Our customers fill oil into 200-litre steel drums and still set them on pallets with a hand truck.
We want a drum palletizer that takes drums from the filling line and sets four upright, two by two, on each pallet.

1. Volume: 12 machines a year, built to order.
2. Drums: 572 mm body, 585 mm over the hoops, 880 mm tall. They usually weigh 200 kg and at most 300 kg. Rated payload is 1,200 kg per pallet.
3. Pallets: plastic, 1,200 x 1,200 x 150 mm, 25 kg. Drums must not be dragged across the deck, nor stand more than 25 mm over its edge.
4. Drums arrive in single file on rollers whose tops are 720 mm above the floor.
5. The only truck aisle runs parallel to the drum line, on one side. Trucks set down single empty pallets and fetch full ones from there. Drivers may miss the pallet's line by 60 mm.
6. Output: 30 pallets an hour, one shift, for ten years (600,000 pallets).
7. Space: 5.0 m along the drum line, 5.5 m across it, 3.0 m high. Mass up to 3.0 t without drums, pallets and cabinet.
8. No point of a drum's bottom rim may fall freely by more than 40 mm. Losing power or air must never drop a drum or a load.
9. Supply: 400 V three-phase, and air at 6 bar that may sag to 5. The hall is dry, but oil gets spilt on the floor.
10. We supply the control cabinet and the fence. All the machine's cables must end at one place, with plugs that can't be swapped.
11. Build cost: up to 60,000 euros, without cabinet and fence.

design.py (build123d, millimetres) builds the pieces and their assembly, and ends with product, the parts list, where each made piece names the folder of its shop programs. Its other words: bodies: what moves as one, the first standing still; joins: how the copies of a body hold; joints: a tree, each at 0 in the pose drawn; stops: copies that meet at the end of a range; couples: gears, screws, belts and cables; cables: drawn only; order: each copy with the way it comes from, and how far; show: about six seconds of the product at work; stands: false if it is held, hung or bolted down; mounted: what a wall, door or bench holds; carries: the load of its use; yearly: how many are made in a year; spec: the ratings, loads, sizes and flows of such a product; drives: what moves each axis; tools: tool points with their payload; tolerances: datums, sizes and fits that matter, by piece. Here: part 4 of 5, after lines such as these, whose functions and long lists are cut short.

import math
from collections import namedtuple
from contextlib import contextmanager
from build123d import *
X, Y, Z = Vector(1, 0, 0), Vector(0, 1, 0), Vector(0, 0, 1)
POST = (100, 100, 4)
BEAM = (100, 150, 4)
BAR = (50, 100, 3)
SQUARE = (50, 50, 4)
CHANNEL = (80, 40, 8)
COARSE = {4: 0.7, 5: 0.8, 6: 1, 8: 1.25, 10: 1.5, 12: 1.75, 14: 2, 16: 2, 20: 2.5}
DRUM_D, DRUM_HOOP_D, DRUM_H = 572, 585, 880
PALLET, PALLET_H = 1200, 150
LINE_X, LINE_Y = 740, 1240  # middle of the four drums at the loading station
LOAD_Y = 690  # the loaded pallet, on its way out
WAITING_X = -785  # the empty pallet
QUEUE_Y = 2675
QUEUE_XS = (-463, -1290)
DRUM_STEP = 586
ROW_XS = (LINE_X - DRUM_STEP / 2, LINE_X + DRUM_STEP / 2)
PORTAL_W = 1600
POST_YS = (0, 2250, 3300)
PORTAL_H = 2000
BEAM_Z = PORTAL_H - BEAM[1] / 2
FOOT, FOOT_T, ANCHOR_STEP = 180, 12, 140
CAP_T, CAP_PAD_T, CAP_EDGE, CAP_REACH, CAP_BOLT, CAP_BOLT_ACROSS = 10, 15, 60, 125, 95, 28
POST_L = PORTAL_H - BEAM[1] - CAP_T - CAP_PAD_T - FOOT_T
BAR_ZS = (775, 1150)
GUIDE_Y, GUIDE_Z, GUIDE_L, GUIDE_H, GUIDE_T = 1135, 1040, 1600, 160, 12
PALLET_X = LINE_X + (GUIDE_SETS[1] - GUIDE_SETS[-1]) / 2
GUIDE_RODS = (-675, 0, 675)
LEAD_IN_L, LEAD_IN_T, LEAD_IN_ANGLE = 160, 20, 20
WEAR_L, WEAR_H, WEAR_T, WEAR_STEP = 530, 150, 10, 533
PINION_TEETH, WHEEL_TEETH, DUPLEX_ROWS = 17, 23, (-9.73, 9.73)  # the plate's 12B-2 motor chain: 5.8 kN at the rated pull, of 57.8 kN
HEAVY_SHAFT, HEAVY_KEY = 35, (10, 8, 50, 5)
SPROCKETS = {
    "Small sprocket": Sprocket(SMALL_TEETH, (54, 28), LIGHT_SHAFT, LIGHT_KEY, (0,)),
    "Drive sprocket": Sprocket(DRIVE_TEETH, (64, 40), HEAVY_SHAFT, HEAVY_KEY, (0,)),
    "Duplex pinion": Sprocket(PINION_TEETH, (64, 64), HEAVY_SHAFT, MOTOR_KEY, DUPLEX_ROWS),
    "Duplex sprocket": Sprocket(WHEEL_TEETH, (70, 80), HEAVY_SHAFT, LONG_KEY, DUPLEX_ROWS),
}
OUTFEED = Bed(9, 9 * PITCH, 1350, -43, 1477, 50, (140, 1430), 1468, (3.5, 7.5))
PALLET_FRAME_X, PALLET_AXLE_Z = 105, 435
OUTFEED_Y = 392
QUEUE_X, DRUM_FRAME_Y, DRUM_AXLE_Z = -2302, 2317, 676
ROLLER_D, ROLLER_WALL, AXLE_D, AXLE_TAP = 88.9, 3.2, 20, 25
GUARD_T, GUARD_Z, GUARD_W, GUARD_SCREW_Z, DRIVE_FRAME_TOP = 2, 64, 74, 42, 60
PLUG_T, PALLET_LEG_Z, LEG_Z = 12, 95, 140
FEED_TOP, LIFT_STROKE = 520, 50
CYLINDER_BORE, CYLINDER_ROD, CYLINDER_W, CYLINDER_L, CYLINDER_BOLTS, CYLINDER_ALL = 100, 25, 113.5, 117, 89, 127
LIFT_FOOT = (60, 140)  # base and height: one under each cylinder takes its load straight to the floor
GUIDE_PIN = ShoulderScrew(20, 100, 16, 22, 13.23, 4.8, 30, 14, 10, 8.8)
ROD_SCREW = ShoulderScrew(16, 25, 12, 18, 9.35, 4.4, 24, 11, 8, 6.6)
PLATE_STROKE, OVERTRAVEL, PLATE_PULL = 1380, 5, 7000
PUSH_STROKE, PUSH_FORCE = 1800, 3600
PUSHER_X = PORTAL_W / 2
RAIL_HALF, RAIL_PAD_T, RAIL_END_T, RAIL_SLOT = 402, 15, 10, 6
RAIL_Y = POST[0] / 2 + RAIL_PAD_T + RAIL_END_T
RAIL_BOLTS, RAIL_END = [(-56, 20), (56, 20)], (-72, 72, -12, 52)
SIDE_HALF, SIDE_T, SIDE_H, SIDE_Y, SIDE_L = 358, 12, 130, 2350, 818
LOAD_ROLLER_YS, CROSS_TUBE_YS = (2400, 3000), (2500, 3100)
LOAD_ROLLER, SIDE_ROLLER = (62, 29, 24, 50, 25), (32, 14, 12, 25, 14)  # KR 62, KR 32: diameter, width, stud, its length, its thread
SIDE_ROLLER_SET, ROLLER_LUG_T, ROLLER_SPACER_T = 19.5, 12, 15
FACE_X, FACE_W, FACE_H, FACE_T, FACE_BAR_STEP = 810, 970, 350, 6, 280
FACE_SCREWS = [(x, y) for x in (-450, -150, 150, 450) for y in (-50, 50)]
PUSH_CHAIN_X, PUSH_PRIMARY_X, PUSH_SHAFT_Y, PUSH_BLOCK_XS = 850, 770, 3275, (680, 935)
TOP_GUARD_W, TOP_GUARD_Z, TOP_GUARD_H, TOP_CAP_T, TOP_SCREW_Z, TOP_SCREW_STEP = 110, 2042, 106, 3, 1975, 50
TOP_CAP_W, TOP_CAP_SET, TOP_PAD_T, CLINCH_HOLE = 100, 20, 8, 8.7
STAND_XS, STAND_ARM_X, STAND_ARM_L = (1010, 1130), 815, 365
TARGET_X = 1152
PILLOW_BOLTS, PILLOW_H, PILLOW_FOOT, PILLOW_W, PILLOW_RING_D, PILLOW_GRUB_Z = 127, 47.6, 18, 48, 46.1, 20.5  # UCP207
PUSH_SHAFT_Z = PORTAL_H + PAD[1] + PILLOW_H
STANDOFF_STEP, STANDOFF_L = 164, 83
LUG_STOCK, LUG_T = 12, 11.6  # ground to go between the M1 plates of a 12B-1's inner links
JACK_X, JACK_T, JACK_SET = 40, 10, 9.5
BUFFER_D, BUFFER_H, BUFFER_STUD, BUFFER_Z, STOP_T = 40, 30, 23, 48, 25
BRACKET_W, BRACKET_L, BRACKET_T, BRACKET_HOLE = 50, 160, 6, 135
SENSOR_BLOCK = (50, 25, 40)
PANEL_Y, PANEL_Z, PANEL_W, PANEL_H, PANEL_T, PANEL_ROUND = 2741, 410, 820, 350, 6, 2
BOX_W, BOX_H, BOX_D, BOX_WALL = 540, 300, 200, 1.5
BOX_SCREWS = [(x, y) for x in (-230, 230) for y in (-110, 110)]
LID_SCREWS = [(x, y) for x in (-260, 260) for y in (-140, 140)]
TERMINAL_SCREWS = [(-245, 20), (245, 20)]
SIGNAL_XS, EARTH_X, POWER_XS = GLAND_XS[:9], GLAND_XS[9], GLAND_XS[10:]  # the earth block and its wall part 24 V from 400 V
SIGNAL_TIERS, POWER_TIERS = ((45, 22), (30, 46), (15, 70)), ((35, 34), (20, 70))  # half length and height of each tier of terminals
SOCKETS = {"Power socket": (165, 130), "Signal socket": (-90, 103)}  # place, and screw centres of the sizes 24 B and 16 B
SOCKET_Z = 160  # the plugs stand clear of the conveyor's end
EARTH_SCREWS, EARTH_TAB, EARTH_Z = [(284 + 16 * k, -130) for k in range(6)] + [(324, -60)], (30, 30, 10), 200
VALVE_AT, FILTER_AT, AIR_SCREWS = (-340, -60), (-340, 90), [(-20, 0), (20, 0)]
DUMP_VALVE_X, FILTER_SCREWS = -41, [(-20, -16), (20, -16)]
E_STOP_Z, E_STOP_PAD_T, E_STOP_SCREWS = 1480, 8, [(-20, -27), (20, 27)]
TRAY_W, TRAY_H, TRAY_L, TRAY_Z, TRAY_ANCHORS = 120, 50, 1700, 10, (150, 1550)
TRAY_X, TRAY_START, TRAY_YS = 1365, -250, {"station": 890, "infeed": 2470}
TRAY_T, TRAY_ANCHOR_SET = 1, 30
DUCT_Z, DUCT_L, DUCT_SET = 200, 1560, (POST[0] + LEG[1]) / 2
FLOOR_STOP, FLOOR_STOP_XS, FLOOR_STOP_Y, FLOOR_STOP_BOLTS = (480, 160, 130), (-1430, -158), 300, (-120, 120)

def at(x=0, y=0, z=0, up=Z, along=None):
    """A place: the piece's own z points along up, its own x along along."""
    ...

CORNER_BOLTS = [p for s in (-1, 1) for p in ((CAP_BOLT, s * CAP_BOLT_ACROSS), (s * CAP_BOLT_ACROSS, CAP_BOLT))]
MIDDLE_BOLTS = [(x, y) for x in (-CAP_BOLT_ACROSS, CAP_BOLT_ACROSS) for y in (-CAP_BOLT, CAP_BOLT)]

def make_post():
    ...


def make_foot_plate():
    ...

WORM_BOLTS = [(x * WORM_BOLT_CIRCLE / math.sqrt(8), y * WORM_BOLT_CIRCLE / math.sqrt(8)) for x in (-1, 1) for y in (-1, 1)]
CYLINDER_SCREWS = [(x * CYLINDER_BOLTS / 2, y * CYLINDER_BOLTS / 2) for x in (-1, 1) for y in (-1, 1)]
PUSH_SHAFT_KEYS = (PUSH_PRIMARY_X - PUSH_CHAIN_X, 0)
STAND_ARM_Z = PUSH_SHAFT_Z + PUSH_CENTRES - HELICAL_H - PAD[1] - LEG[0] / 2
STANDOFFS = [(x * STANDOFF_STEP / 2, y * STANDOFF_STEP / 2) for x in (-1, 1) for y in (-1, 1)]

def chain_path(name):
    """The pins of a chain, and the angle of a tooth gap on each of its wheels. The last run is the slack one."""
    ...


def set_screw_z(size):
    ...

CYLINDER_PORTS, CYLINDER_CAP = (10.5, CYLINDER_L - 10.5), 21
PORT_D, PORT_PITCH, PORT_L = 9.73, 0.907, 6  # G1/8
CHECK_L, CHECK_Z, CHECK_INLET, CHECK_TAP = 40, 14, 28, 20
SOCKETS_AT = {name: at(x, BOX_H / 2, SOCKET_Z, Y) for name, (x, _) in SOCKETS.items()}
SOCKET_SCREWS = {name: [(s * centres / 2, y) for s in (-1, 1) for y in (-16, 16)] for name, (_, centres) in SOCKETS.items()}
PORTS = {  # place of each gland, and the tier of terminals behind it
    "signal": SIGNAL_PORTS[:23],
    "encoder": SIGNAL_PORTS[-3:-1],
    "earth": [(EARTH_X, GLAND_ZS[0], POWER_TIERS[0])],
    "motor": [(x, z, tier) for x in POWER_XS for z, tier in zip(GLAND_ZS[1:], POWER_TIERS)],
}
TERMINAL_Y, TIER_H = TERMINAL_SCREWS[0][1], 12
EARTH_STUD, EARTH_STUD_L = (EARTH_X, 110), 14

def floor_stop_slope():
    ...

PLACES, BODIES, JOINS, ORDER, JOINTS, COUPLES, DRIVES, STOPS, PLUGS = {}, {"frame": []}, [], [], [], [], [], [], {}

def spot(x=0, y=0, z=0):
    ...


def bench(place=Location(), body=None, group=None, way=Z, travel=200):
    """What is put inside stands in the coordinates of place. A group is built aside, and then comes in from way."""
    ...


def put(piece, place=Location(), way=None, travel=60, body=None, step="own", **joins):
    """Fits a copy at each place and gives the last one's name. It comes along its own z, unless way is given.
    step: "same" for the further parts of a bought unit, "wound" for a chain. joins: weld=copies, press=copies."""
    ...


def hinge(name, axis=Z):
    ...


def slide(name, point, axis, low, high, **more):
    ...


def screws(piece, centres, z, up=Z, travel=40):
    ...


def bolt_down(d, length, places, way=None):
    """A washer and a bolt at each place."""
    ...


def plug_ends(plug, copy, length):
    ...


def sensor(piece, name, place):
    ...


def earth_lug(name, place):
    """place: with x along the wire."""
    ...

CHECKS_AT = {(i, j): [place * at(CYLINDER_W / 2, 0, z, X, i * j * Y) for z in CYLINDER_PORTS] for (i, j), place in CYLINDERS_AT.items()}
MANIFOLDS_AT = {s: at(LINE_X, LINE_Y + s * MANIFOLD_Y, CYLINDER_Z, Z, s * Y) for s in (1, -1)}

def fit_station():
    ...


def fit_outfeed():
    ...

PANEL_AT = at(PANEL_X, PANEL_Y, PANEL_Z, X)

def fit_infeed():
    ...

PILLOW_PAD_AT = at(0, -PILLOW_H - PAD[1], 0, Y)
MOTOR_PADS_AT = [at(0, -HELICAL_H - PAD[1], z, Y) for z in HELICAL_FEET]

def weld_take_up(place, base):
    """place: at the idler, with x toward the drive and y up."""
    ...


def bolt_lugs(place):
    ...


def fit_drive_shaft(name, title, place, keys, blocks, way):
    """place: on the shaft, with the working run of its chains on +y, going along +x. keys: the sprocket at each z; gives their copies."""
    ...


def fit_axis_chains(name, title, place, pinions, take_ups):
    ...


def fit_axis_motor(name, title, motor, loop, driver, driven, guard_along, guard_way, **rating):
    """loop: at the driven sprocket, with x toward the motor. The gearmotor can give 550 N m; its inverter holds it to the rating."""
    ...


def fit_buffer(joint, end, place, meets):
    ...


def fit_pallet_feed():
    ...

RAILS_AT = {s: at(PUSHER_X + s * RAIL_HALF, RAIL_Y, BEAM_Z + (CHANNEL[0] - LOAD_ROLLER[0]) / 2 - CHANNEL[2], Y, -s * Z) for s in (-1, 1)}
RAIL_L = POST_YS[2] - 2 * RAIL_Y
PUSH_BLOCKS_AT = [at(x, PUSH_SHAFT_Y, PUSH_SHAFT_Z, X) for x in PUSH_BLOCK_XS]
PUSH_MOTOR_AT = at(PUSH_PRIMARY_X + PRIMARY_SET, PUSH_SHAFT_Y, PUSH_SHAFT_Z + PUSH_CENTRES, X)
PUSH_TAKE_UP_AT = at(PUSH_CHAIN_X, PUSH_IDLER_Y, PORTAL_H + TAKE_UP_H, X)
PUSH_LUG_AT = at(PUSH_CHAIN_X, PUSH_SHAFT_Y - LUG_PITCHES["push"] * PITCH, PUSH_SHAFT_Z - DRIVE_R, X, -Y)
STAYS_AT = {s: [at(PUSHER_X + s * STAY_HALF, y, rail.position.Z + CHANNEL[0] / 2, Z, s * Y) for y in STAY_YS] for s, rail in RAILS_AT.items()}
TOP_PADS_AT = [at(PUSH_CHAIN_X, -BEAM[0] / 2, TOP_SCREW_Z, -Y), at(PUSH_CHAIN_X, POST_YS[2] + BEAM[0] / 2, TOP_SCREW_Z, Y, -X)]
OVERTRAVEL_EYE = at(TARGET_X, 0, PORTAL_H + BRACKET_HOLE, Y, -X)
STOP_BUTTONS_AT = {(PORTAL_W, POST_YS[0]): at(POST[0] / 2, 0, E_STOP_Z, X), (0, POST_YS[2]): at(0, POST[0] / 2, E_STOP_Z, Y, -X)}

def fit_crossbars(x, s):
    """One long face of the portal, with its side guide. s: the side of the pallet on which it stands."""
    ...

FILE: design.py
def fit_portal():
    corners = {(0, POST_YS[0]): X, (PORTAL_W, POST_YS[0]): Y, (PORTAL_W, POST_YS[2]): -X, (0, POST_YS[2]): -Y}
    heads = {(x, y): at(x, y, FOOT_T + POST_L, Z, corners.get((x, y), X)) for x in (0, PORTAL_W) for y in POST_YS}
    for (x, y), head in heads.items():
        with bench(group="post", way=[Vector(30 if x else -30, -40 if y == POST_YS[1] else 0, 0), Z * 1700]):
            post = put("Post", at(x, y, FOOT_T))
            put("Foot plate", at(x, y), -Z, weld=post)
            put("Corner cap" if (x, y) in corners else "Middle cap", head, weld=post)
            if y < POST_YS[2]:
                s = 1 if y == POST_YS[0] else -1
                put("Crossbar pad", at(x, y + s * POST[1] / 2, sum(BAR_ZS) / 2, s * Y), weld=post)
            elif x:
                ducts = [put("Cable duct", at(*(Vector(x, y, DUCT_Z) + side * DUCT_SET), Z, Z.cross(side)), side, weld=post) for side in (X, Y)]  # signals, motor
                put("Earth tab", at(x, y - POST[1] / 2, EARTH_Z, -Y, -Z), weld=post)
                for duct in ducts:
                    plug_ends("Duct grommet", duct, DUCT_L)
            if (x, y) in STOP_BUTTONS_AT:
                put("Stop button pad", Pos(x, y) * STOP_BUTTONS_AT[x, y], weld=post)
        screws("Floor anchor", [(x + i * ANCHOR_STEP / 2, y + j * ANCHOR_STEP / 2) for i in (-1, 1) for j in (-1, 1)], FOOT_T, travel=90)
    fit_crossbars(0, -1)
    fit_crossbars(PORTAL_W, 1)
    with bench(group="top frame"):
        sides = {0: put("Side beam", at(0, 0, BEAM_Z, Y, X)), PORTAL_W: put("Side beam", at(PORTAL_W, 0, BEAM_Z, Y, -X), X)}
        front = put("End beam", at(0, 0, BEAM_Z, X, Y), -Y, weld=sides.values())
        rear = put("End beam", at(PORTAL_W, POST_YS[2], BEAM_Z, -X, -Y), Y, weld=sides.values())
        for (x, y), head in heads.items():
            across = {POST_YS[0]: [front], POST_YS[2]: [rear]}.get(y, [])
            put("Corner pad" if across else "Middle pad", head * Pos(0, 0, CAP_T), -Z, weld=[sides[x], *across])
        put("Rail pad", [rail * Pos(0, 0, -RAIL_END_T - RAIL_PAD_T) for rail in RAILS_AT.values()], Y, weld=front)
        put("Rail pad", [rail * Pos(0, 0, RAIL_L + RAIL_END_T) for rail in RAILS_AT.values()], -Y, weld=rear)
        for stays, side in zip(STAYS_AT.values(), sides.values()):
            put("Stay lug", [stay * Pos(0, 0, -RAIL_PAD_T) for stay in stays], weld=side)
        for pad, beam in zip(TOP_PADS_AT, (front, rear)):
            put("Top guard pad", pad, weld=beam)
        put("Bearing pad", [block * PILLOW_PAD_AT for block in PUSH_BLOCKS_AT], weld=rear)
        stands = [put("Motor stand", at(x, PUSH_SHAFT_Y, PORTAL_H), weld=rear) for x in STAND_XS]
        arm = put("Motor arm", at(STAND_ARM_X, PUSH_SHAFT_Y, STAND_ARM_Z, X, Z), Z, weld=stands)
        put("Bearing pad", [PUSH_MOTOR_AT * pad for pad in MOTOR_PADS_AT], weld=arm)
        weld_take_up(PUSH_TAKE_UP_AT, front)
        put("Sensor bracket", OVERTRAVEL_EYE, Z, weld=front)
        plug_ends("Tube plug 80x40", arm, STAND_ARM_L)
    for post, head in heads.items():
        for bolt in CORNER_BOLTS if post in corners else MIDDLE_BOLTS:
            bolt_down(12, 25, [head * at(*bolt, 0, -Z)])


def fit_track_roller(piece, name, place):
    with bench(place):
        hinge(name)
        put(piece + " stud", travel=40)
        return put(piece, body=name, step="same")


def fit_pusher_carriage():
    inside, arm_y, under = SIDE_HALF - SIDE_T, CROSS_TUBE_YS[1], BEAM_Z - POST[1] / 2
    with bench(at(PUSHER_X), body="push"):
        spine = put("Pusher spine", at(PUSH_CHAIN_X - PUSHER_X - (LUG_T + BAR[0]) / 2, CROSS_TUBE_YS[0] + POST[0] / 2, BEAM_Z, Y))
        tubes = [put("Pusher cross tube", at(-inside, y, BEAM_Z, X), way, weld=spine) for y, way in zip(CROSS_TUBE_YS, (-Y, Y))]
        lugs = {s: [at(s * (SIDE_HALF + SIDE_ROLLER_SET), y, BEAM_Z - SIDE_ROLLER[1], Z, -s * Y) for y in CROSS_TUBE_YS] for s in (-1, 1)}
        for s in (-1, 1):
            side = put("Pusher side", at(s * SIDE_HALF, SIDE_Y, BEAM_Z, -s * X), s * X, weld=tubes)
            put("Roller lug", lugs[s], s * X, weld=side)
        put("Sensor target", at(TARGET_X - PUSHER_X, CROSS_TUBE_YS[1], BEAM_Z + SIDE_H / 2, -Y), Z, weld=side)
        arm = put("Pusher arm", at(0, arm_y, under, -Z, Y), weld=tubes[1])
        for way, half, above in ((X, BEAM[1] / 2, tubes[1]), (-X, BEAM[1] / 2, tubes[1]), (-Y, BEAM[0] / 2, spine)):
            put("Arm gusset", at(*(Vector(0, arm_y, under) + way * half), Z.cross(way), way), -Z, weld=[arm, above])
        front = arm_y - BEAM[0] / 2
        bars = [put("Face bar", at(FACE_X - PUSHER_X + 10 - FACE_W / 2, front - SQUARE[0] / 2, GUIDE_Z + s * FACE_BAR_STEP / 2, X), -Y, weld=arm) for s in (-1, 1)]
        put("Pusher lug", Pos(-PUSHER_X, 0) * PUSH_LUG_AT * Pos(0, 0, -LUG_T / 2), weld=spine)
        with bench(at(FACE_X - PUSHER_X, front - SQUARE[0], GUIDE_Z, -Y, -X)):
            put("Guide lead-in", Pos(FACE_W / 2, 0, FACE_T - GUIDE_T) * Rot(0, LEAD_IN_ANGLE, 0), X, weld=put("Push face", weld=bars))
            put("Push pad", at(z=FACE_T))
            screws("Sunk screw M6x20", FACE_SCREWS, FACE_T + WEAR_T)
        for bar in bars:
            plug_ends("Tube plug 50", bar, FACE_W - 20)
        for s, hand in ((-1, "near"), (1, "far")):
            for k, (y, lug) in enumerate(zip(LOAD_ROLLER_YS, lugs[s])):
                fit_track_roller("Load roller", f"{hand} load roller {k + 1}", at(s * SIDE_HALF, y, BEAM_Z, s * X))
                put("Roller spacer", at(s * inside, y, BEAM_Z, -s * X))
                put("Nut M24 fine", at(s * (inside - ROLLER_SPACER_T), y, BEAM_Z, -s * X))
                fit_track_roller("Side roller", f"{hand} side roller {k + 1}", lug * Pos(0, 0, ROLLER_LUG_T))
                put("Nut M12 fine", lug * at(up=-Z))


def fit_pusher():
    slide("push", [PUSHER_X, sum(LOAD_ROLLER_YS) / 2, BEAM_Z], -Y, -OVERTRAVEL, PUSH_STROKE + OVERTRAVEL)
    top = RAILS_AT[-1].position.Z + CHANNEL[0] / 2
    marks = {"pusher home": SIDE_Y + SIDE_L - 20, "pusher out": SIDE_Y - PUSH_STROKE + 20}
    eyes = {name: at(PUSHER_X - SIDE_HALF + SIDE_T / 2, y, top + SENSOR_BLOCK[2] + BRACKET_T, -Z, Y) for name, y in marks.items()}
    stop = SIDE_Y - PUSH_STROKE - OVERTRAVEL - BUFFER_H - RAIL_Y
    with bench(group="pusher", travel=1200):
        fit_pusher_carriage()
        for k, (s, place) in enumerate(RAILS_AT.items()):
            with bench(group="rail", way=s * X, travel=100):
                rail = put("Pusher rail", place)
                put("Rail end", place * Pos(0, 0, -RAIL_END_T), -Y, weld=rail)
                put("Rail end", place * Pos(0, 0, RAIL_L), weld=rail)
                put("Buffer plate", [place * Pos(0, CHANNEL[2], z - STOP_T) for z in (stop, RAIL_L)], -s * X, weld=rail)
                put("Rail stay", STAYS_AT[s], weld=rail)
                for name, y in marks.items() if s < 0 else ():
                    block = put("Sensor block", at(PUSHER_X - RAIL_HALF + 5 + SENSOR_BLOCK[1] / 2, y, top, Z, Y), weld=rail)
                    put("Sensor bracket", eyes[name], Z, weld=block)
                fit_buffer("push", PUSH_STROKE + OVERTRAVEL, place * at(0, CHANNEL[2] + BUFFER_Z, stop), f"Pusher side-{k + 1}")
                fit_buffer("push", -OVERTRAVEL, place * at(0, CHANNEL[2] + BUFFER_Z, RAIL_L - STOP_T, -Z), f"Pusher side-{k + 1}")
    for s, place in RAILS_AT.items():
        for bolt in RAIL_BOLTS:
            bolt_down(12, 25, [place * at(*bolt)], [Y * 27, s * X * 100])
            bolt_down(12, 25, [place * at(*bolt, RAIL_L, -Z)], [-Y * 27, s * X * 100])
        bolt_down(12, 25, [stay * Pos(0, 0, RAIL_END_T) for stay in STAYS_AT[s]])
    for name, eye in eyes.items():
        sensor("Proximity switch", name, eye)
    sensor("Distance sensor", "pusher overtravel", OVERTRAVEL_EYE)
    spindle, primary = at(PUSH_CHAIN_X, PUSH_SHAFT_Y, PUSH_SHAFT_Z, X, -Y), PUSH_SHAFT_KEYS[0]
    pinions = fit_drive_shaft("push", "Pusher", spindle, dict.fromkeys(PUSH_SHAFT_KEYS, "Drive sprocket"), PUSH_BLOCKS_AT, [Z * 20, Y * 300])
    driven = pinions.pop(primary)
    fit_axis_chains("push", "Pusher", spindle, pinions, [PUSH_TAKE_UP_AT])
    fit_axis_motor("push", "Pusher", PUSH_MOTOR_AT, spindle * at(z=primary, along=-Y), "Drive sprocket", driven, -Y, [Y * 200, -Z * 70],
                   rated=PUSH_FORCE, peak=5400, speed=143)
    caps = [pad * Pos(0, 0, TOP_PAD_T) for pad in TOP_PADS_AT]
    with bench(body="push"):
        bolt_lugs(PUSH_LUG_AT)
    for cap in caps:
        with bench(cap, group="guard cap", travel=60):
            flange = TOP_GUARD_Z + TOP_GUARD_H - GUARD_T - TOP_CAP_T - TOP_SCREW_Z
            put("Clinch nut M6", at(0, flange, -TOP_CAP_SET, -Y), travel=20, press=put("Top guard cap"))
        put("Bolt M6x10", [cap * Pos(s * TOP_SCREW_STEP / 2, 0, TOP_CAP_T) for s in (-1, 1)])
    halves = [at(PUSH_CHAIN_X, cap.position.Y, TOP_GUARD_Z, Z, along) for cap, along in zip(caps, (Y, -Y))]
    with bench(group="top guard", way=[-Y * 200, Z * 200]):
        put("Rear top guard", halves[1], weld=put("Front top guard", halves[0]))
    put("Bolt M6x10", [half * Pos(TOP_CAP_SET, 0, TOP_GUARD_H) for half in halves], travel=40)


# ---------------------------------------------------------------- fitting the electrics, the floor stops and the goods

TERMINALS = {}  # for each kind of lead, the ways from its glands to its terminals


def lay_trays():
    trays = [at(TRAY_X, TRAY_START + k * TRAY_L, 0, Z, Y) for k in (1, 0)]
    trays += [at(TRAY_X - TRAY_W / 2 - 10 - k * TRAY_L, TRAY_YS[under]) for under, k in (("station", 1), ("infeed", 1), ("infeed", 2))]
    for tray in trays:
        with bench(tray):
            put("Tray foot", [at(x) for x in TRAY_ANCHORS], -X, 3 * TRAY_L)
            put("Cable tray", at(z=TRAY_Z), -X, 3 * TRAY_L)
            screws("Floor anchor", [(x, TRAY_ANCHOR_SET) for x in TRAY_ANCHORS], FOOT_T, travel=70)

def fit_services():
    with bench(PANEL_AT * Pos(0, 0, PANEL_T)):
        put("Junction box")
        screws("Bolt M6x10", BOX_SCREWS, BOX_WALL)
        rail = put("Terminal rail", at(0, TERMINAL_Y, BOX_WALL), travel=BOX_D)
        screws("Bolt M6x10", TERMINAL_SCREWS, BOX_WALL + 1)
        for piece, xs in (("Signal terminal block", SIGNAL_XS), ("Earth terminal block", [EARTH_X]), ("Power terminal block", POWER_XS)):
            put(piece, [at(x, TERMINAL_Y, BOX_WALL) for x in xs], travel=BOX_D, snap=rail)
        for kind, ports in PORTS.items():
            gland, nut = ("EMC gland", "EMC gland nut") if kind in ("motor", "encoder") else ("Cable gland", "Gland nut")
            put(gland, [at(x, -BOX_H / 2, z, -Y) for x, z, _ in ports])
            put(nut, [at(x, BOX_WALL - BOX_H / 2, z, Y) for x, z, _ in ports], travel=15)
            TERMINALS[kind] = [[spot(x, 30 - BOX_H / 2, z), spot(x, TERMINAL_Y - half - 20, tier), spot(x, TERMINAL_Y - half, tier)] for x, z, (half, tier) in ports]
        for name, socket in SOCKETS_AT.items():
            with bench(socket):
                put(name)
                screws("Cap screw M4x12", SOCKET_SCREWS[name], 4, travel=40)
                screws("Nut M4", SOCKET_SCREWS[name], -BOX_WALL, -Z, 15)
            x = SOCKETS[name][0] + 10
            PLUGS[name] = [spot(x, BOX_H / 2 - 14, SOCKET_Z), spot(x, TERMINAL_Y, SOCKET_Z), spot(x, TERMINAL_Y, BOX_WALL + POWER_TIERS[1][1] + TIER_H)]
        for name, stud, (half, tier) in zip(("box earth", "lid earth"), (EARTH_STUD_L, BOX_D - EARTH_STUD_L), POWER_TIERS):
            PLUGS[name] = [spot(*EARTH_STUD, stud), spot(*EARTH_STUD, tier + 5), spot(EARTH_X, TERMINAL_Y + half, tier + 5)]
        for k, (x, y) in enumerate(EARTH_SCREWS):
            earth_lug(f"panel earth {k}", at(x, y, 0, Z, -Y))
        put("Junction box lid", at(z=BOX_D))
        screws("Bolt M6x10", LID_SCREWS, BOX_D + 2)
        with bench(at(*VALVE_AT)):
            put("Solenoid valve")
            screws("Cap screw M4x25", AIR_SCREWS, 18)
        with bench(at(*FILTER_AT)):
            put("Filter regulator")
            screws("Cap screw M4x12", FILTER_SCREWS, 5, travel=80)
    for k, tab in enumerate(PLACES["Earth tab"], 1):
        earth_lug(f"frame earth {k}", tab * Pos(0, 0, EARTH_TAB[2]))
    for name, (post, place) in zip(("front stop", "rear stop"), STOP_BUTTONS_AT.items()):
        with bench(Pos(*post) * place * Pos(0, 0, E_STOP_PAD_T)):
            put("Stop button box")
            put("Stop button", step="same")
            screws("Cap screw M4x12", E_STOP_SCREWS, 5, travel=70)
            PLUGS[name] = [spot(0, -58, 14)]
    for x in FLOOR_STOP_XS:
        with bench(at(x, FLOOR_STOP_Y)):
            put("Floor stop", way=-Y, travel=100)
            put("Floor stop reflector", floor_stop_slope(), step="same")
            screws("Floor anchor", [(u, 0) for u in FLOOR_STOP_BOLTS], FOOT_T, travel=200)


ROW_TRAVEL = QUEUE_Y - LINE_Y + DRUM_STEP / 2
ON_ROLLERS, ON_INFEED, SETTLING_R = PALLET_AXLE_Z + ROLLER_D / 2, DRUM_AXLE_Z + ROLLER_D / 2, 50000
LOAD_TRAVEL = LOAD_Y - PALLET / 2 - (OUTFEED_Y - OUTFEED.end + BAR[0])


def travels(name, x, y, z, way, travel, after, drop=False):
    slide(name, [x, y, z], way, 0, travel, loose=True, after=after)
    if drop:
        JOINTS[-1] |= {"type": "turn-slide", "at": list(Vector(x, y, z) + Z.cross(way) * SETTLING_R), "about": list(way)}


def set_goods():
    travels("load", PALLET_X, LOAD_Y, ON_ROLLERS, -Y, LOAD_TRAVEL, {})
    with bench(body="load", group="load", way=[-Y * LOAD_TRAVEL, Z * 250, -Y * 1500]):
        pallet = put("Pallet", at(PALLET_X, LOAD_Y, ON_ROLLERS))
        put("Drum", [at(x, LOAD_Y + s * DRUM_STEP / 2, ON_ROLLERS + PALLET_H) for x in ROW_XS for s in (-1, 1)], rests=pallet)
    travels("empty pallet", WAITING_X, LINE_Y, FEED_TOP, X, PALLET_X - WAITING_X, {"load": LOAD_TRAVEL}, drop=True)
    for k, x in enumerate(ROW_XS[::-1], 1):
        travels(f"drum {k}", x, QUEUE_Y, ON_INFEED, -Y, ROW_TRAVEL, {"load": LOAD_TRAVEL}, drop=True)
        put("Drum", at(x, QUEUE_Y, ON_INFEED), -X, x - QUEUE_X + DRUM_D, body=f"drum {k}")
    gone = {"load": LOAD_TRAVEL, "drum 1.slide": ROW_TRAVEL, "drum 2.slide": ROW_TRAVEL}
    for k, (x, end) in enumerate(zip(QUEUE_XS, ROW_XS[::-1]), 3):
        travels(f"drum {k}", x, QUEUE_Y, ON_INFEED, X, end - x, gone)
        put("Drum", at(x, QUEUE_Y, ON_INFEED), -X, x - QUEUE_X + DRUM_D, body=f"drum {k}")
        gone = {**gone, f"drum {k}": end - x}


fit_station()
fit_pallet_feed()
fit_outfeed()
fit_infeed()
fit_portal()
fit_pusher()
lay_trays()
fit_services()
set_goods()


# ---------------------------------------------------------------- cables and air lines

MOTOR_CABLE, SIGNAL_CABLE, EARTH_WIRE, LOOM, HOSE, PILOT_HOSE = 10, 6, 6, 18, 8, 4
GREEN_YELLOW = "#8fb81e plastic"
OVER_TRAY = TRAY_Z + TRAY_H + 15
DUCT_X = PORTAL_W + DUCT_SET
CABLES, LANES = [], {}
SIGNALS, POWER = -1, 1  # the two sides of a tray


def onward(points, *moves):
    """Each move names the coordinates that change."""
    for move in moves:
        points = [*points, Vector(*{**dict(zip("xyz", points[-1])), **move}.values())]
    return points


def lay(d, corners, finish="black rubber", lifted=0):
    """Corners are rounded to four diameters. lifted: how many of the first points ride on the lift."""
    through = [(corners[0], corners[1] - corners[0])]
    for a, corner, b in zip(corners, corners[1:], corners[2:]):
        coming, going = (corner - a).normalized(), (b - corner).normalized()
        reach = 4 * d * math.tan(math.radians(coming.get_angle(going)) / 2)
        through += [(corner - coming * reach, coming), (corner + going * reach, going)] if reach > 0.5 else []
    through.append((corners[-1], corners[-1] - corners[-2]))
    CABLES.append({"d": d, "finish": finish, "through": [["lift" if k < lifted else "frame", list(p), list(way.normalized())] for k, (p, way) in enumerate(through)]})


def lane(tray, side, d):
    """Across and up: the next free place on that side of a tray, which is filled layer by layer."""
    layer, across = divmod(sum(LANES.setdefault((tray, side), [])), TRAY_W / 2 - 16)
    LANES[tray, side].append(d + 1)
    return side * (across + d / 2 + 3), TRAY_Z + 18 + layer * (MOTOR_CABLE if side == POWER else SIGNAL_CABLE)


def by_tray(d, points, tray, y, side=POWER):
    """From above a tray's rim, along that tray and the main one as far as y."""
    if tray in TRAY_YS:
        across, z = lane(tray, side, d)
        points = onward(points, dict(y=TRAY_YS[tray] + across), dict(x=points[-1].X + 120, z=z), dict(x=TRAY_X - 240), dict(x=TRAY_X - 120, z=OVER_TRAY))
    across, z = lane("main", side, d)
    points = onward(points, dict(x=TRAY_X + across))
    if abs(y - points[-1].Y) > 200:
        points = onward(points, dict(y=points[-1].Y + math.copysign(120, y - points[-1].Y), z=z))
    return onward(points, dict(y=y))


def down_duct(y):
    return [dict(x=DUCT_X + 3 + y / 5), dict(y=POST_YS[2] + y), dict(z=OVER_TRAY + 30 - y), dict(y=3080 + y)]


def wire_up():
    """The leads of each kind, in the order of their glands from front to back."""
    down, beam_top, behind = dict(z=OVER_TRAY), PORTAL_H + 8, POST_YS[2] + 66
    along_crossbar = [dict(y=2140), dict(x=-60, y=2190)]
    valve, regulator = PANEL_AT * Pos(*VALVE_AT, PANEL_T), PANEL_AT * Pos(*FILTER_AT, PANEL_T)
    PLUGS["valve coil"] = [(valve * Pos(-74, 0, 11)).position]
    for name, y in (("dump valve", 11), ("air pressure", -11)):
        PLUGS[name] = [(regulator * Pos(DUMP_VALVE_X, y, z)).position for z in (75, 125 + y)]
    leads = {
        "outfeed": ("main", [down]),
        "outfeed full": ("main", [dict(z=358), dict(x=125), dict(y=170), dict(x=1080), down]),
        "front stop": ("main", [down, dict(y=130)]),
        "station": ("main", [down]),
        "pallet at station": ("main", [dict(x=1525), down]),
        "plate in": ("main", [down]),
        "transfer": ("station", [dict(x=610, y=1075, z=90), dict(x=640, y=1200, z=OVER_TRAY), dict(x=760)]),
        "pallet feed": ("station", [down]),
        "front lift down": ("main", [dict(y=1075), down]),
        "front lift up": ("main", [dict(y=1085), down]),
        "rear lift down": ("main", [dict(y=1405), down]),
        "rear lift up": ("main", [dict(y=1395), down]),
        "valve coil": ("main", [dict(y=2290), dict(x=1250), down]),
        "dump valve": ("main", [down]),
        "air pressure": ("main", [down]),
        "drum at stop": ("main", [dict(z=1480), dict(x=1412, z=1400), dict(z=200), dict(x=1480), down]),
        "queue": ("infeed", [down]),
        "row": ("infeed", [down]),
        "drum queue": ("infeed", [dict(z=560), dict(x=-290), dict(y=2600), down]),
        "second drum": ("infeed", [dict(z=560), dict(y=2600), down]),
        "row entry": ("infeed", [down]),
        "pallet waiting": ("infeed", [dict(z=200), dict(x=-1595, y=600), dict(y=1880), down]),
        "plate": ("infeed", [dict(y=1740), dict(x=-1400, z=OVER_TRAY)]),
        "plate encoder": ("infeed", [dict(x=-1412, z=OVER_TRAY)]),
        "plate out": ("infeed", [down]),
        "overhang 1": ("infeed", [dict(z=800), dict(x=-36, y=720), *along_crossbar, dict(y=2245), down]),
        "overhang 2": ("infeed", [dict(z=810), dict(x=-36, y=2055), *along_crossbar, dict(y=2255), down]),
        "rear stop": ("infeed", [dict(z=560), dict(x=330), dict(y=2600), down]),
        "push": ("main", [dict(x=1540), dict(y=3190, z=beam_top + 40), dict(x=PORTAL_W, y=POST_YS[2], z=beam_top + 10), dict(y=POST_YS[2] + DUCT_SET + 2),
                          dict(z=OVER_TRAY + 30), dict(x=1490), dict(y=3080)]),
        "push encoder": ("main", [dict(x=1520), dict(y=3205, z=beam_top), *down_duct(-16)]),
        "pusher overtravel": ("main", [dict(z=2050), dict(x=1230, y=0, z=beam_top), dict(x=PORTAL_W), dict(y=3170), *down_duct(-6)]),
        "pusher home": ("main", [dict(y=3230), dict(z=beam_top), dict(y=behind), dict(z=1920), *down_duct(4)]),
        "pusher out": ("main", [dict(x=393, y=630), dict(z=1955), dict(y=3215), dict(z=beam_top), dict(y=behind), dict(z=1930), *down_duct(14)]),
    }
    free = {kind: iter(ways) for kind, ways in TERMINALS.items()}
    for name, (tray, moves) in leads.items():
        kind = "motor" if any(drive["joint"] == name for drive in DRIVES) else "encoder" if "encoder" in name else "signal"
        d, side = (MOTOR_CABLE, POWER) if kind == "motor" else (SIGNAL_CABLE, SIGNALS)
        inside = next(free[kind])
        points = by_tray(d, onward(PLUGS[name], *moves), tray, inside[0].Y, side)
        lay(d, onward(points, dict(x=inside[0].X, z=190)) + inside, lifted=3 * (name == "transfer"))
    for name in SOCKETS:
        lay(LOOM, PLUGS[name])  # the cores fan out to all the blocks of their side
    for name in ("box earth", "lid earth"):
        lay(EARTH_WIRE, PLUGS[name], GREEN_YELLOW)
    inside = next(free["earth"])
    lay(EARTH_WIRE, onward(PLUGS["panel earth 0"], dict(z=195), dict(x=inside[0].X, y=inside[0].Y)) + inside, GREEN_YELLOW)
    bonds = [("main", dict(y=860)), ("main", dict(y=2110)), ("main", dict(y=-150)), ("infeed", dict(x=-150)), ("main", dict(y=3160))]
    for k, (tray, clear) in enumerate(bonds, 1):  # station, pallet feed, outfeed, queue, portal
        stud = PLUGS[f"panel earth {k}"][0]
        points = by_tray(EARTH_WIRE, onward(PLUGS[f"frame earth {k}"], down, clear), tray, stud.Y)
        lay(EARTH_WIRE, onward(points, dict(z=OVER_TRAY + 50), dict(x=stud.X, z=190), dict(z=stud.Z)), GREEN_YELLOW)
    for port, ((s, manifold), out) in enumerate(zip(MANIFOLDS_AT.items(), (110, 70))):  # one line lifts, the other lowers
        fitting = (valve * Pos(-s * 9.5, -32, 9)).position
        points = onward([(manifold * Pos(48, 0, 9)).position], dict(y=LINE_Y + s * 170), dict(x=LINE_X + 90 + s * 10), down)
        lay(HOSE, onward(by_tray(HOSE, points, "station", fitting.Y), dict(x=fitting.X, z=190), dict(z=fitting.Z)), "blue plastic")
        for (i, j), checks in CHECKS_AT.items():
            own, other, loop = checks[port], checks[1 - port], CHECK_L + 20 + 6 * port
            end = (own * Pos(CHECK_INLET, 0, CHECK_Z)).position
            points = onward([manifold.position + Vector(i * 32, j * 9.5, 9)], dict(x=LINE_X + i * out), dict(x=end.X, y=end.Y - j * 30, z=end.Z))
            lay(HOSE, [*points, end], "blue plastic")
            pilot = [own * Pos(0, 0, CHECK_L), own * Pos(0, 0, loop), other * Pos(-45, 0, loop), other * Pos(-45, 0, CHECK_Z), other * Pos(-CHECK_TAP, 0, CHECK_Z)]
            lay(PILOT_HOSE, [place.position for place in pilot], "blue plastic")
    inlet, outlet = (valve * Pos(0, 32, 9)).position, (regulator * Pos(DUMP_VALVE_X - 15, 0, 30)).position
    lay(HOSE, onward([inlet], dict(z=inlet.Z + 34), dict(x=outlet.X, y=outlet.Y - 40), dict(z=outlet.Z), dict(y=outlet.Y)), "blue plastic")


wire_up()

# ---------------------------------------------------------------- bill of materials

STEEL, STRONG_STEEL, SHAFT_STEEL, STAINLESS = "mild steel S235", "structural steel S355", "steel C45", "stainless steel 304"
BLACK, YELLOW, MOTOR_BLUE, ZINC, BLACKENED, BRUSHED = "#2b2e33 paint", "#f2c200 paint", "#8fa3b3 paint", "zinc steel", "blackened steel", "stainless steel"
WORM_UNIT = "worm gearbox size 63, 30:1, hollow shaft 25, with motor IEC 80, 0.55 kW, 1400 rpm, 400 V 1.5 A, IP55"
HELICAL_UNIT = "inline helical gearbox 60:1, shaft 35, with motor IEC 90L, 1.5 kW, 1420 rpm, 400 V 3.5 A, IP55, spring brake 16 N m and encoder"
CYLINDER_UNIT = "compact air cylinder 100 x 50, inside thread M12, ports G1/8, with 24 V reed switches on two of the set"
IDLER_UNIT = "idler sprocket 12B-1, 15 hardened teeth, with sealed ball bearing and spacers, bore 16"
TAKE_UP_UNIT = "heavy idler sprocket 12B-1, 15 hardened teeth, with sealed double-row ball bearing 3304 (static rating 15.6 kN) and spacers, bore 16"
ROLLER_BEARING_UNIT = "sealed insert ball bearing CSB204, 20 x 47 x 25, with long inner ring"
PILLOW_UNIT = "cast pillow block ball bearing, bore 35, centre height 47.6, tapped for a grub screw M6"
FLANGE_UNIT = "oval flanged bearing unit SBLF205, shaft 25, bolts 76 apart"
LOAD_ROLLER_UNIT = "needle bearing track roller KR 62, 62 x 29, stud M24 x 1.5"
SIDE_ROLLER_UNIT = "needle bearing track roller KR 32, 32 x 14, stud M12 x 1.5"
BOX_UNIT = "steel terminal box 540 x 300 x 200, IP65, with bare seats for the glands"
STOP_UNIT = "sealed emergency stop box with gland and through screws, mushroom head 40, 2 NC, 24 V"
FLOOR_STOP_UNIT = "rubber wheel stop 480 x 160 x 130, with reflector"


def made(folder, material, finish, **more):
    return {"folder": folder, "material": material, "finish": finish, **more}


def bought(name, material, finish, grams, **more):
    return {"bought": name, "material": material, "finish": finish, "grams": grams, **more}


def bought_chain(name, rows=1):
    links = len(chain_path(name)[0])
    lugs = ", three inner links with M1 lugs" if name + " lugs" in PLACES else ""
    return bought(f"roller chain 12B-{rows}, {'duplex' if rows > 1 else 'simplex'}, {links} pitches{lugs}", "steel", "grey steel", 22 * rows * links)


def thread(male, d, z0, z1, centre=(0, 0), pitch=None):
    return {"male": male, "d": d, "pitch": pitch or COARSE[d], "from": [*centre, z0], "to": [*centre, z1]}


def stud_thread(size):
    stud, length, threaded = size[2:]
    return thread(True, stud, threaded - length, -length, pitch=1.5)


def hub_thread(d, bore, z):
    return {"male": False, "d": 6, "pitch": COARSE[6], "from": [0, d / 2, z], "to": [0, bore / 2, z]}


def port_thread(z):
    return {"male": False, "d": PORT_D, "pitch": PORT_PITCH, "from": [CYLINDER_W / 2, 0, z], "to": [CYLINDER_W / 2 - PORT_L - 2, 0, z]}


def bought_sprocket(name, grams):
    size = SPROCKETS[name]
    return bought(f"sprocket 12B-{len(size.rows)}, {size.teeth} teeth, bore {size.bore}, keyway {size.key[0]}, hub {size.hub[1]} long, hardened teeth",
                  "steel C45", "steel", grams, threads=[hub_thread(size.hub[0], size.bore, set_screw_z(size))])


def bought_shoulder_screw(size, grams):
    return bought(f"shoulder screw {size.d} x {size.length}, M{size.thread}, ISO 7379, 12.9", "alloy steel 12.9", BLACKENED, grams,
                  threads=[thread(True, size.thread, -size.neck_l, -size.thread_l)])


PIECES = {
    "Post": made("post", STEEL, BLACK),
    "Foot plate": made("foot_plate", STEEL, BLACK),
    "Corner cap": made("corner_cap", STEEL, BLACK),
    "Corner pad": made("corner_pad", STEEL, BLACK),
    "Middle cap": made("middle_cap", STEEL, BLACK),
    "Middle pad": made("middle_pad", STEEL, BLACK),
    "Side beam": made("side_beam", STEEL, BLACK),
    "End beam": made("end_beam", STEEL, BLACK),
    "Crossbar": made("crossbar", STRONG_STEEL, BLACK),
    "Crossbar strut": made("crossbar_strut", STEEL, BLACK),
    "Crossbar end": made("crossbar_end", STEEL, BLACK),
    "Crossbar pad": made("crossbar_pad", STEEL, BLACK),
    "Guide hanger": made("guide_hanger", STRONG_STEEL, BLACK),
    "Side guide": made("side_guide", STRONG_STEEL, BLACK, threads=[thread(False, 20, 0, GUIDE_T, (x, 0)) for x in GUIDE_RODS]),
    "Guide lead-in": made("guide_lead_in", STEEL, BLACK),
    "Outfeed frame": made("outfeed_frame", STEEL, BLACK),
    "Outfeed drive frame": made("outfeed_drive_frame", STEEL, BLACK),
    "Outfeed guard": made("outfeed_guard", STEEL, BLACK),
    "Station frame": made("station_frame", STEEL, BLACK),
    "Station drive frame": made("station_drive_frame", STEEL, BLACK),
    "Station guard": made("station_guard", STEEL, BLACK),
    "Queue frame": made("queue_frame", STEEL, BLACK),
    "Queue drive frame": made("queue_drive_frame", STEEL, BLACK),
    "Queue guard": made("queue_guard", STEEL, BLACK),
    "Row frame": made("row_frame", STEEL, BLACK),
    "Row drive frame": made("row_drive_frame", STEEL, BLACK),
    "Row guard": made("row_guard", STEEL, BLACK),
    "Pallet leg": made("pallet_leg", STEEL, BLACK),
    "Infeed leg": made("infeed_leg", STEEL, BLACK),
    "Leg plug": made("leg_plug", STEEL, BLACK, threads=[thread(False, 20, 0, PLUG_T)]),
    "Pallet tie": made("pallet_tie", STEEL, BLACK),
    "Infeed tie": made("infeed_tie", STEEL, BLACK),
    "Outfeed end tube": made("outfeed_end_tube", STEEL, BLACK),
    "Row end tube": made("row_end_tube", STEEL, BLACK),
    "Motor plate": made("motor_plate", STEEL, BLACK),
    "Drive guard": made("drive_guard", STEEL, BLACK),
    "Stop post": made("stop_post", STEEL, BLACK),
    "Drum stop post": made("drum_stop_post", STEEL, BLACK),
    "Sensor mast": made("sensor_mast", STEEL, BLACK),
    "Drum stop": made("drum_stop", STEEL, BLACK),
    "Dead plate rib": made("dead_plate_rib", STEEL, BLACK),
    "Dead plate beam": made("dead_plate_beam", STEEL, BLACK),
    "Pallet stop": made("pallet_stop", STEEL, BLACK),
    "Pallet stop post": made("pallet_stop_post", STEEL, BLACK),
    "Pallet stop arm": made("pallet_stop_arm", STEEL, BLACK),
    "Feed plate": made("feed_plate", STEEL, BLACK),
    "Transfer plate": made("transfer_plate", STEEL, BLACK),
    "Feed spacer": made("feed_spacer", STEEL, BLACK),
    "Transfer spacer": made("transfer_spacer", STEEL, BLACK),
    "Feed tie": made("feed_tie", STEEL, BLACK),
    "Transfer tie": made("transfer_tie", STEEL, BLACK),
    "Feed leg": made("feed_leg", STEEL, BLACK),
    "Rear feed leg": made("rear_feed_leg", STEEL, BLACK),
    "Pallet skid": made("pallet_skid", STEEL, BLACK),
    "Feed cross member": made("feed_cross_member", STEEL, BLACK),
    "Motor bearer": made("motor_bearer", STEEL, BLACK),
    "Motor base": made("motor_base", STEEL, BLACK),
    "Leg tie": made("leg_tie", STEEL, BLACK),
    "Lift beam": made("lift_beam", STEEL, BLACK),
    "Lift hanger": made("lift_hanger", STEEL, BLACK),
    "Cylinder seat": made("cylinder_seat", STEEL, BLACK),
    "Lift spine": made("lift_spine", STRONG_STEEL, BLACK),
    "Guide block": made("guide_block", STEEL, BLACK),
    "Lift lug": made("lift_lug", STEEL, BLACK),
    "Track": made("track", STEEL, BLACK),
    "Track leg": made("track_leg", STEEL, BLACK),
    "Track cover": made("track_cover", STEEL, BLACK),
    "Feed guard": made("feed_guard", STEEL, BLACK),
    "Idler guard": made("idler_guard", STEEL, BLACK),
    "Bearing bearer": made("bearing_bearer", STEEL, BLACK),
    "Lifting eye": made("lifting_eye", STEEL, BLACK),
    "Take-up shelf": made("take_up_shelf", STEEL, BLACK),
    "Pusher rail": made("pusher_rail", STRONG_STEEL, BLACK),
    "Rail end": made("rail_end", STEEL, BLACK),
    "Rail pad": made("rail_pad", STEEL, BLACK),
    "Pusher side": made("pusher_side", STEEL, BLACK),
    "Pusher cross tube": made("pusher_cross_tube", STEEL, BLACK),
    "Pusher spine": made("pusher_spine", STEEL, BLACK),
    "Roller lug": made("roller_lug", STEEL, BLACK),
    "Pusher arm": made("pusher_arm", STEEL, BLACK),
    "Arm gusset": made("arm_gusset", STEEL, BLACK),
    "Face bar": made("face_bar", STEEL, BLACK),
    "Push face": made("push_face", STEEL, BLACK),
    "Pusher lug": made("pusher_lug", STEEL, BLACK),
    "Motor stand": made("motor_stand", STEEL, BLACK),
    "Motor arm": made("motor_arm", STEEL, BLACK),
    "Front top guard": made("front_top_guard", STEEL, BLACK),
    "Rear top guard": made("rear_top_guard", STEEL, BLACK),
    "Top guard cap": made("top_guard_cap", STEEL, BLACK),
    "Bearing pad": made("bearing_pad", STEEL, BLACK),
    "Take-up cheek": made("take_up_cheek", STEEL, BLACK),
    "Jack lug": made("jack_lug", STEEL, BLACK, threads=[thread(False, 10, 0, JACK_T)]),
    "Plate drive guard": made("plate_drive_guard", STEEL, BLACK),
    "Plate drive back": made("plate_drive_back", STEEL, BLACK),
    "Pusher drive guard": made("pusher_drive_guard", STEEL, BLACK),
    "Buffer plate": made("buffer_plate", STEEL, BLACK),
    "Sensor bracket": made("sensor_bracket", STEEL, BLACK),
    "Sensor block": made("sensor_block", STEEL, BLACK),
    "Service panel": made("service_panel", STEEL, BLACK),
    "Stop button pad": made("stop_button_pad", STEEL, BLACK),
    "Cable duct": made("cable_duct", STEEL, BLACK),
    "Pallet stop foot": made("pallet_stop_foot", STEEL, BLACK),
    "Row motor plate": made("row_motor_plate", STEEL, BLACK),
    "Lift arm": made("lift_arm", STEEL, BLACK),
    "Manifold pad": made("manifold_pad", STEEL, BLACK),
    "Hold-down rail": made("hold_down_rail", STEEL, BLACK),
    "Hold-down web": made("hold_down_web", STEEL, BLACK),
    "Rail stay": made("rail_stay", STEEL, BLACK),
    "Stay lug": made("stay_lug", STEEL, BLACK),
    "Top guard pad": made("top_guard_pad", STEEL, BLACK),
    "Sensor target": made("sensor_target", STEEL, BLACK),
    "Earth tab": made("earth_tab", STEEL, BLACK),
    "Plate lug": made("plate_lug", STEEL, BLACK),
    "Keeper": made("keeper", STEEL, BLACK),
    "Pallet lead-in": made("pallet_lead_in", STEEL, BLACK),
    "End guard leg": made("end_guard_leg", STEEL, YELLOW),
    "End guard": made("end_guard", STEEL, YELLOW),
    "Queue rail": made("queue_rail", STEEL, YELLOW),
    "Queue rail end": made("queue_rail_end", STEEL, YELLOW),
    "Queue rail post": made("queue_rail_post", STEEL, YELLOW),
    "Sensor hood": made("sensor_hood", STEEL, YELLOW),
    "Back rail": made("back_rail", STEEL, YELLOW),
    "Back rail post": made("back_rail_post", STEEL, YELLOW),
    "Back rail arm": made("back_rail_arm", STEEL, YELLOW),
    "Carriage side": made("carriage_side", STEEL, YELLOW),
    "Carriage rib": made("carriage_rib", STEEL, YELLOW),
    "Carriage leg": made("carriage_leg", STRONG_STEEL, YELLOW),
    "Fork arm": made("fork_arm", STEEL, YELLOW),
    "Outer fork": made("outer_fork", STEEL, YELLOW),
    "Inner fork": made("inner_fork", STEEL, YELLOW),
    "Nose bar": made("nose_bar", STEEL, YELLOW),
    "Skirt tab": made("skirt_tab", STEEL, YELLOW),
    "Pallet roller": made("pallet_roller", STEEL, ZINC),
    "Drum roller": made("drum_roller", STEEL, ZINC),
    "Pallet axle": made("pallet_axle", STEEL, ZINC),
    "Drum axle": made("drum_axle", STEEL, ZINC),
    "Light beam strip": made("light_beam_strip", STEEL, ZINC),
    "Wheel bush": made("wheel_bush", STEEL, ZINC),
    "Tray foot": made("tray_foot", STEEL, ZINC),
    "Shaft end cap": made("shaft_end_cap", STEEL, ZINC),
    "Roller spacer": made("roller_spacer", STEEL, ZINC),
    "Stub shaft": made("stub_shaft", SHAFT_STEEL, "bright steel"),
    "Feed shaft": made("feed_shaft", SHAFT_STEEL, "bright steel"),
    "Transfer shaft": made("transfer_shaft", SHAFT_STEEL, "bright steel"),
    "Plate shaft": made("plate_shaft", SHAFT_STEEL, BLACK),
    "Pusher shaft": made("pusher_shaft", SHAFT_STEEL, "bright steel"),
    "Lift bush": made("lift_bush", "phosphor bronze", "bronze"),
    "Slide plate": made("slide_plate", STAINLESS, BRUSHED),
    "Dead plate": made("dead_plate", STAINLESS, BRUSHED),
    "Skirt": made("skirt", STAINLESS, BRUSHED),
    "Track flat": made("track_flat", STRONG_STEEL, "dark steel"),
    "Plain track flat": made("plain_track_flat", STRONG_STEEL, "dark steel"),
    "Flanged wheel": made("flanged_wheel", SHAFT_STEEL, "#f4f1e4 paint"),
    "Plain wheel": made("plain_wheel", SHAFT_STEEL, "#f4f1e4 paint"),
    "Push pad": made("push_pad", "HDPE", "black plastic"),
    "Wear pad": made("wear_pad", "HDPE", "black plastic"),
    "Feed strip": made("feed_strip", "HDPE", "green plastic"),
    "Transfer strip": made("transfer_strip", "HDPE", "green plastic"),
    "Track post": made("track_post", STEEL, BLACK),
    "Track foot plate": made("track_foot_plate", STEEL, BLACK),
    "Bolt M5x8": {"bought": "ISO4017 M5x8"},
    "Bolt M6x10": {"bought": "ISO4017 M6x10"},
    "Bolt M6x25": {"bought": "ISO4017 M6x25"},
    "Bolt M8x12": {"bought": "ISO4017 M8x12"},
    "Bolt M8x16": {"bought": "ISO4017 M8x16"},
    "Bolt M8x20": {"bought": "ISO4017 M8x20"},
    "Bolt M10x20": {"bought": "ISO4017 M10x20"},
    "Bolt M10x25": {"bought": "ISO4017 M10x25"},
    "Bolt M10x50": {"bought": "ISO4017 M10x50"},
    "Bolt M10x80": {"bought": "ISO4017 M10x80"},
    "Bolt M12x25": {"bought": "ISO4017 M12x25"},
    "Bolt M14x40": {"bought": "ISO4017 M14x40"},
    "Bolt M14x55": {"bought": "ISO4017 M14x55"},
    "Bolt M16x65": {"bought": "ISO4017 M16x65"},
    "Nut M4": {"bought": "ISO4032 M4"},
    "Nut M10": {"bought": "ISO4032 M10"},
    "Nut M14": {"bought": "ISO4032 M14"},
    "Nut M20": {"bought": "ISO4032 M20"},
    "Nut M12 fine": {"bought": "ISO4032 M12x1.5"},
    "Nut M24 fine": {"bought": "ISO4032 M24x1.5"},
    "Clinch nut M6": {"bought": "CLINCH M6"},
    "Washer M12": {"bought": "ISO7089 M12"},
    "Washer M14": {"bought": "ISO7089 M14"},
    "Washer M16": {"bought": "ISO7089 M16"},
    "Sunk screw M6x12": {"bought": "ISO10642 M6x12"},
    "Sunk screw M6x20": {"bought": "ISO10642 M6x20"},
    "Sunk screw M10x70": {"bought": "ISO10642 M10x70"},
    "Cap screw M4x12": {"bought": "ISO4762 M4x12"},
    "Cap screw M4x25": {"bought": "ISO4762 M4x25"},
    "Set screw M6x6": {"bought": "ISO4026 M6x6"},
    "Set screw M6x12": {"bought": "ISO4026 M6x12"},
    "Guide rod": {"bought": "ROD M20x250"},
    "Wheel bearing outer ring": {"bought": "BEARING 6205"},
    "Wheel bearing inner ring": {"bought": "BEARING 6205"},
    "Stiff nut M6": bought("all-metal lock nut M6, ISO 7042", "steel", ZINC, 2.5, threads=[thread(False, 6, 0, 6)]),
    "Stiff nut M16": bought("all-metal lock nut M16, ISO 7042", "steel", ZINC, 35, threads=[thread(False, 16, 0, 16)]),
    "Axle shim": bought("shim ring DIN 988 10 x 16 x 1", "steel", "steel", 1),
    "Key 8x7x25": bought("parallel key DIN 6885 A 8 x 7 x 25", "steel C45", "steel", 10),
    "Key 10x8x50": bought("parallel key DIN 6885 A 10 x 8 x 50", "steel C45", "steel", 30),
    "Key 10x8x63": bought("parallel key DIN 6885 A 10 x 8 x 63", "steel C45", "steel", 38),
    "Key 10x8x80": bought("parallel key DIN 6885 A 10 x 8 x 80", "steel C45", "steel", 49),
    "Shoulder screw": bought_shoulder_screw(GUIDE_PIN, 346),
    "Rod screw": bought_shoulder_screw(ROD_SCREW, 88),
    "Floor anchor": bought("concrete anchor 12", "steel", ZINC, 35),
    "Standoff": bought("hexagon standoff M8, male and female", "steel", ZINC, 94, threads=[thread(True, 8, 0, -12), thread(False, 8, STANDOFF_L, STANDOFF_L - 16)]),
    "Levelling foot": bought("levelling foot M20, steel swivel base 80 with anchor lug", "steel", ZINC, 990, threads=[thread(True, 20, 28, 180)]),
    "Lift foot": bought("levelling foot M20, steel base 60, 25 kN", "steel", ZINC, 590, threads=[thread(True, 20, 28, LIFT_FOOT[1])]),
    "Tube plug 50": bought("ribbed plug for square tube 50 x 50", "LDPE", "black plastic", 14),
    "Tube plug 40": bought("ribbed plug for square tube 40 x 40", "LDPE", "#f2c200 plastic", 10),
    "Tube plug 30": bought("ribbed plug for square tube 30 x 30", "LDPE", "#f2c200 plastic", 6),
    "Tube plug 80x40": bought("ribbed plug for rectangular tube 80 x 40", "LDPE", "black plastic", 18),
    "Tube plug 100x50": bought("ribbed plug for rectangular tube 100 x 50", "LDPE", "black plastic", 28),
    "Duct grommet": bought("open ribbed grommet for rectangular tube 80 x 40", "LDPE", "black plastic", 9),
    "Buffer": bought("rubber buffer 40 x 30, stud M8 x 23", "rubber", "black rubber", 62, threads=[thread(True, 8, 0, -BUFFER_STUD)]),
    "Pallet roller chain": bought_chain("Pallet roller chain"),
    "Drum roller chain": bought_chain("Drum roller chain"),
    "Motor chain": bought_chain("Motor chain"),
    "Plate motor chain": bought_chain("Plate motor chain", len(DUPLEX_ROWS)),
    "Pusher motor chain": bought_chain("Pusher motor chain"),
    "Feed chain": bought_chain("Feed chain"),
    "Transfer chain": bought_chain("Transfer chain"),
    "Plate chain": bought_chain("Plate chain"),
    "Pusher chain": bought_chain("Pusher chain"),
    "Plate chain lugs": bought_chain("Plate chain") | {"grams": 30},
    "Pusher chain lugs": bought_chain("Pusher chain") | {"grams": 30},
    "Sprocket head": bought("weld-in roller head, double sprocket 12B-1, 14 teeth, for tube 88.9 x 3.2, seat 47", "mild steel S235", ZINC, 1130),
    "Bearing housing": bought("press-in roller bearing housing, ribbed, for tube 88.9 x 3.2, seat 47", "PA6", "black plastic", 85),
    "Small sprocket": bought_sprocket("Small sprocket", 680),
    "Drive sprocket": bought_sprocket("Drive sprocket", 1300),
    "Duplex pinion": bought_sprocket("Duplex pinion", 1850),
    "Duplex sprocket": bought_sprocket("Duplex sprocket", 3550),
    "Idler sprocket": bought(IDLER_UNIT, "steel C45", "steel", 490),
    "Idler inner ring": bought(IDLER_UNIT, "bearing steel 100Cr6", "bright steel", 95),
    "Take-up sprocket": bought(TAKE_UP_UNIT, "steel C45", "steel", 660),
    "Take-up inner ring": bought(TAKE_UP_UNIT, "bearing steel 100Cr6", "bright steel", 155),
    "Roller bearing outer ring": bought(ROLLER_BEARING_UNIT, "bearing steel 100Cr6", "bright steel", 85),
    "Roller bearing inner ring": bought(ROLLER_BEARING_UNIT, "bearing steel 100Cr6", "bright steel", 55),
    "Pillow block": bought(PILLOW_UNIT, "cast iron", "grey paint", 1384),
    "Pillow block inner ring": bought(PILLOW_UNIT, "bearing steel 100Cr6", "bright steel", 216, threads=[hub_thread(PILLOW_RING_D, HEAVY_SHAFT, PILLOW_GRUB_Z)]),
    "Flange bearing": bought(FLANGE_UNIT, "cast iron", "grey paint", 340),
    "Flange bearing inner ring": bought(FLANGE_UNIT, "bearing steel 100Cr6", "bright steel", 80),
    "Worm gearmotor": bought(WORM_UNIT, "aluminium", MOTOR_BLUE, 10500, threads=[thread(False, 8, 0, 16, centre) for centre in WORM_BOLTS]),
    "Worm wheel": bought(WORM_UNIT, "bronze", "bronze", 2200),
    "Worm rotor": bought(WORM_UNIT, "steel", "steel", 3000),
    "Helical gearmotor": bought(HELICAL_UNIT, "cast iron", MOTOR_BLUE, 37000, threads=[thread(False, 8, 0, 16, centre) for centre in STANDOFFS]),
    "Helical output shaft": bought(HELICAL_UNIT, "steel", "steel", 5000),
    "Helical rotor": bought(HELICAL_UNIT, "steel", "steel", 7000),
    "Lift cylinder": bought(CYLINDER_UNIT, "aluminium", "aluminium", 2480, threads=[*(thread(False, 10, 0, 20, centre) for centre in CYLINDER_SCREWS), *map(port_thread, CYLINDER_PORTS)]),
    "Lift piston": bought(CYLINDER_UNIT, "stainless steel", "stainless steel", 380, threads=[thread(False, 12, CYLINDER_ALL, CYLINDER_ALL - 20)]),
    "Photocell": bought("diffuse photoelectric sensor M18 x 1, background suppression to 0.8 m, 24 V PNP, with M12 plug", "nickel plated brass", "dark grey plastic", 60, threads=[thread(True, 18, 0, 18, pitch=1)]),
    "Light barrier": bought("retro-reflective photoelectric sensor M18 x 1, polarised, 4 m, 24 V PNP, with M12 plug", "nickel plated brass", "dark grey plastic", 60, threads=[thread(True, 18, 0, 18, pitch=1)]),
    "Reed switch": bought(CYLINDER_UNIT, "PA6", "black plastic", 1),

    "Air manifold": bought("air manifold, one inlet and four outlets, push-in 8, 10 bar", "aluminium", "aluminium", 110),
    "Check valve": bought("pilot-operated check valve with flow control, G1/8, push-in 8, pilot 4, 10 bar", "nickel plated brass", "nickel", 55, threads=[thread(True, PORT_D, 0, -PORT_L, pitch=PORT_PITCH)]),
    "Earth lug": bought("crimp cable lug for earth wire 10 mm2, hole 6.4", "copper", "tin", 3.6),
    "Distance sensor": bought("laser distance sensor M18 x 1, class 1, 4 m, 24 V PNP, with M12 plug", "nickel plated brass", "dark grey plastic", 70, threads=[thread(True, 18, 0, 18, pitch=1)]),
    "Proximity switch": bought("inductive sensor M18 x 1, 8 mm, 24 V PNP, with M12 plug", "nickel plated brass", "nickel", 60, threads=[thread(True, 18, 0, 18, pitch=1)]),
    "Reflector": bought("round prism reflector 34, stud M18 x 1", "acrylic", "red plastic", 10, threads=[thread(True, 18, 0, 8, pitch=1)]),
    "Cable tray": bought("perforated galvanised cable tray 120 x 50 x 1700, with dividing wall", "steel", ZINC, 3550),
    "Junction box": bought(BOX_UNIT, "steel", "light grey paint", 5800, threads=[thread(False, 6, BOX_D, BOX_D - 12, centre) for centre in LID_SCREWS]),
    "Junction box lid": bought("lid of the steel terminal box 540 x 300, with gasket", "steel", "light grey paint", 2200),
    "Terminal rail": bought("DIN rail 35 x 7.5", "steel", ZINC, 185),
    "Power terminal block": bought("two-tier spring terminal block 2.5 mm2, 500 V 24 A, twelve ways with earth", "PA6 V0", "grey plastic", 110),
    "Signal terminal block": bought("three-tier spring terminal block 1.5 mm2, 250 V 15 A, eighteen ways", "PA6 V0", "blue plastic", 110),
    "Earth terminal block": bought("earth terminal block 16 mm2, four ways, with partition", "PA6 V0", GREEN_YELLOW, 150),
    "Cable gland": bought("cable gland M20 x 1.5", "PA6", "grey plastic", 10, threads=[thread(True, 20, 0, -9, pitch=1.5)]),
    "Gland nut": bought("lock nut M20 x 1.5", "PA6", "grey plastic", 2, threads=[thread(False, 20, 0, 5, pitch=1.5)]),
    "EMC gland": bought("EMC cable gland M20 x 1.5, with contact spring for the screen", "nickel plated brass", "nickel", 45, threads=[thread(True, 20, 0, -9, pitch=1.5)]),
    "EMC gland nut": bought("toothed lock nut M20 x 1.5", "nickel plated brass", "nickel", 11, threads=[thread(False, 20, 0, 5, pitch=1.5)]),
    "Power socket": bought("keyed bulkhead connector, size 24 B, EMC housing, 46 poles and earth, 500 V 16 A, IP65, with gasket", "aluminium", "aluminium", 290),
    "Signal socket": bought("keyed bulkhead connector, size 16 B, 72 poles and earth, 250 V 10 A, IP65, with gasket", "aluminium", "grey paint", 230),
    "Stop button box": bought(STOP_UNIT, "ABS", "yellow plastic", 125),
    "Stop button": bought(STOP_UNIT, "PA6", "red plastic", 14),
    "Solenoid valve": bought("pneumatic solenoid valve 5/3, spring-centred with both lines vented, G1/8, two coils 24 V DC 3 W, with push-in fittings", "aluminium", "aluminium", 170),
    "Filter regulator": bought("air filter regulator G1/4 with gauge, shut-off, soft-start and dump valve 24 V DC 3 W, pressure switch and bracket, 10 bar", "aluminium", "grey paint", 520),
    "Floor stop": bought(FLOOR_STOP_UNIT, "rubber", "black rubber", 5600),
    "Floor stop reflector": bought(FLOOR_STOP_UNIT, "PVC", "#f0dc3c plastic", 55),
    "Pallet": bought("plastic pallet 1200 x 1200 x 150", "HDPE", "#1463d2 plastic", 25000, prop=True),
    "Drum": bought("steel drum 200 litres, full of oil", "steel", "#17b84e paint", 200000, prop=True),
    "Load roller": bought(LOAD_ROLLER_UNIT, "bearing steel 100Cr6", "bright steel", 390),
    "Load roller stud": bought(LOAD_ROLLER_UNIT, "bearing steel 100Cr6", "bright steel", 380, threads=[stud_thread(LOAD_ROLLER)]),
    "Side roller": bought(SIDE_ROLLER_UNIT, "bearing steel 100Cr6", "bright steel", 50),
    "Side roller stud": bought(SIDE_ROLLER_UNIT, "bearing steel 100Cr6", "bright steel", 50, threads=[stud_thread(SIDE_ROLLER)]),
}


def copies(piece, shape):
    return [place * shape for place in PLACES[piece]]


if __name__ == "__main__":
    assembly = Compound(children=[
        *copies("Post", make_post()),  # Post
        *copies("Foot plate", make_foot_plate()),  # Foot plate
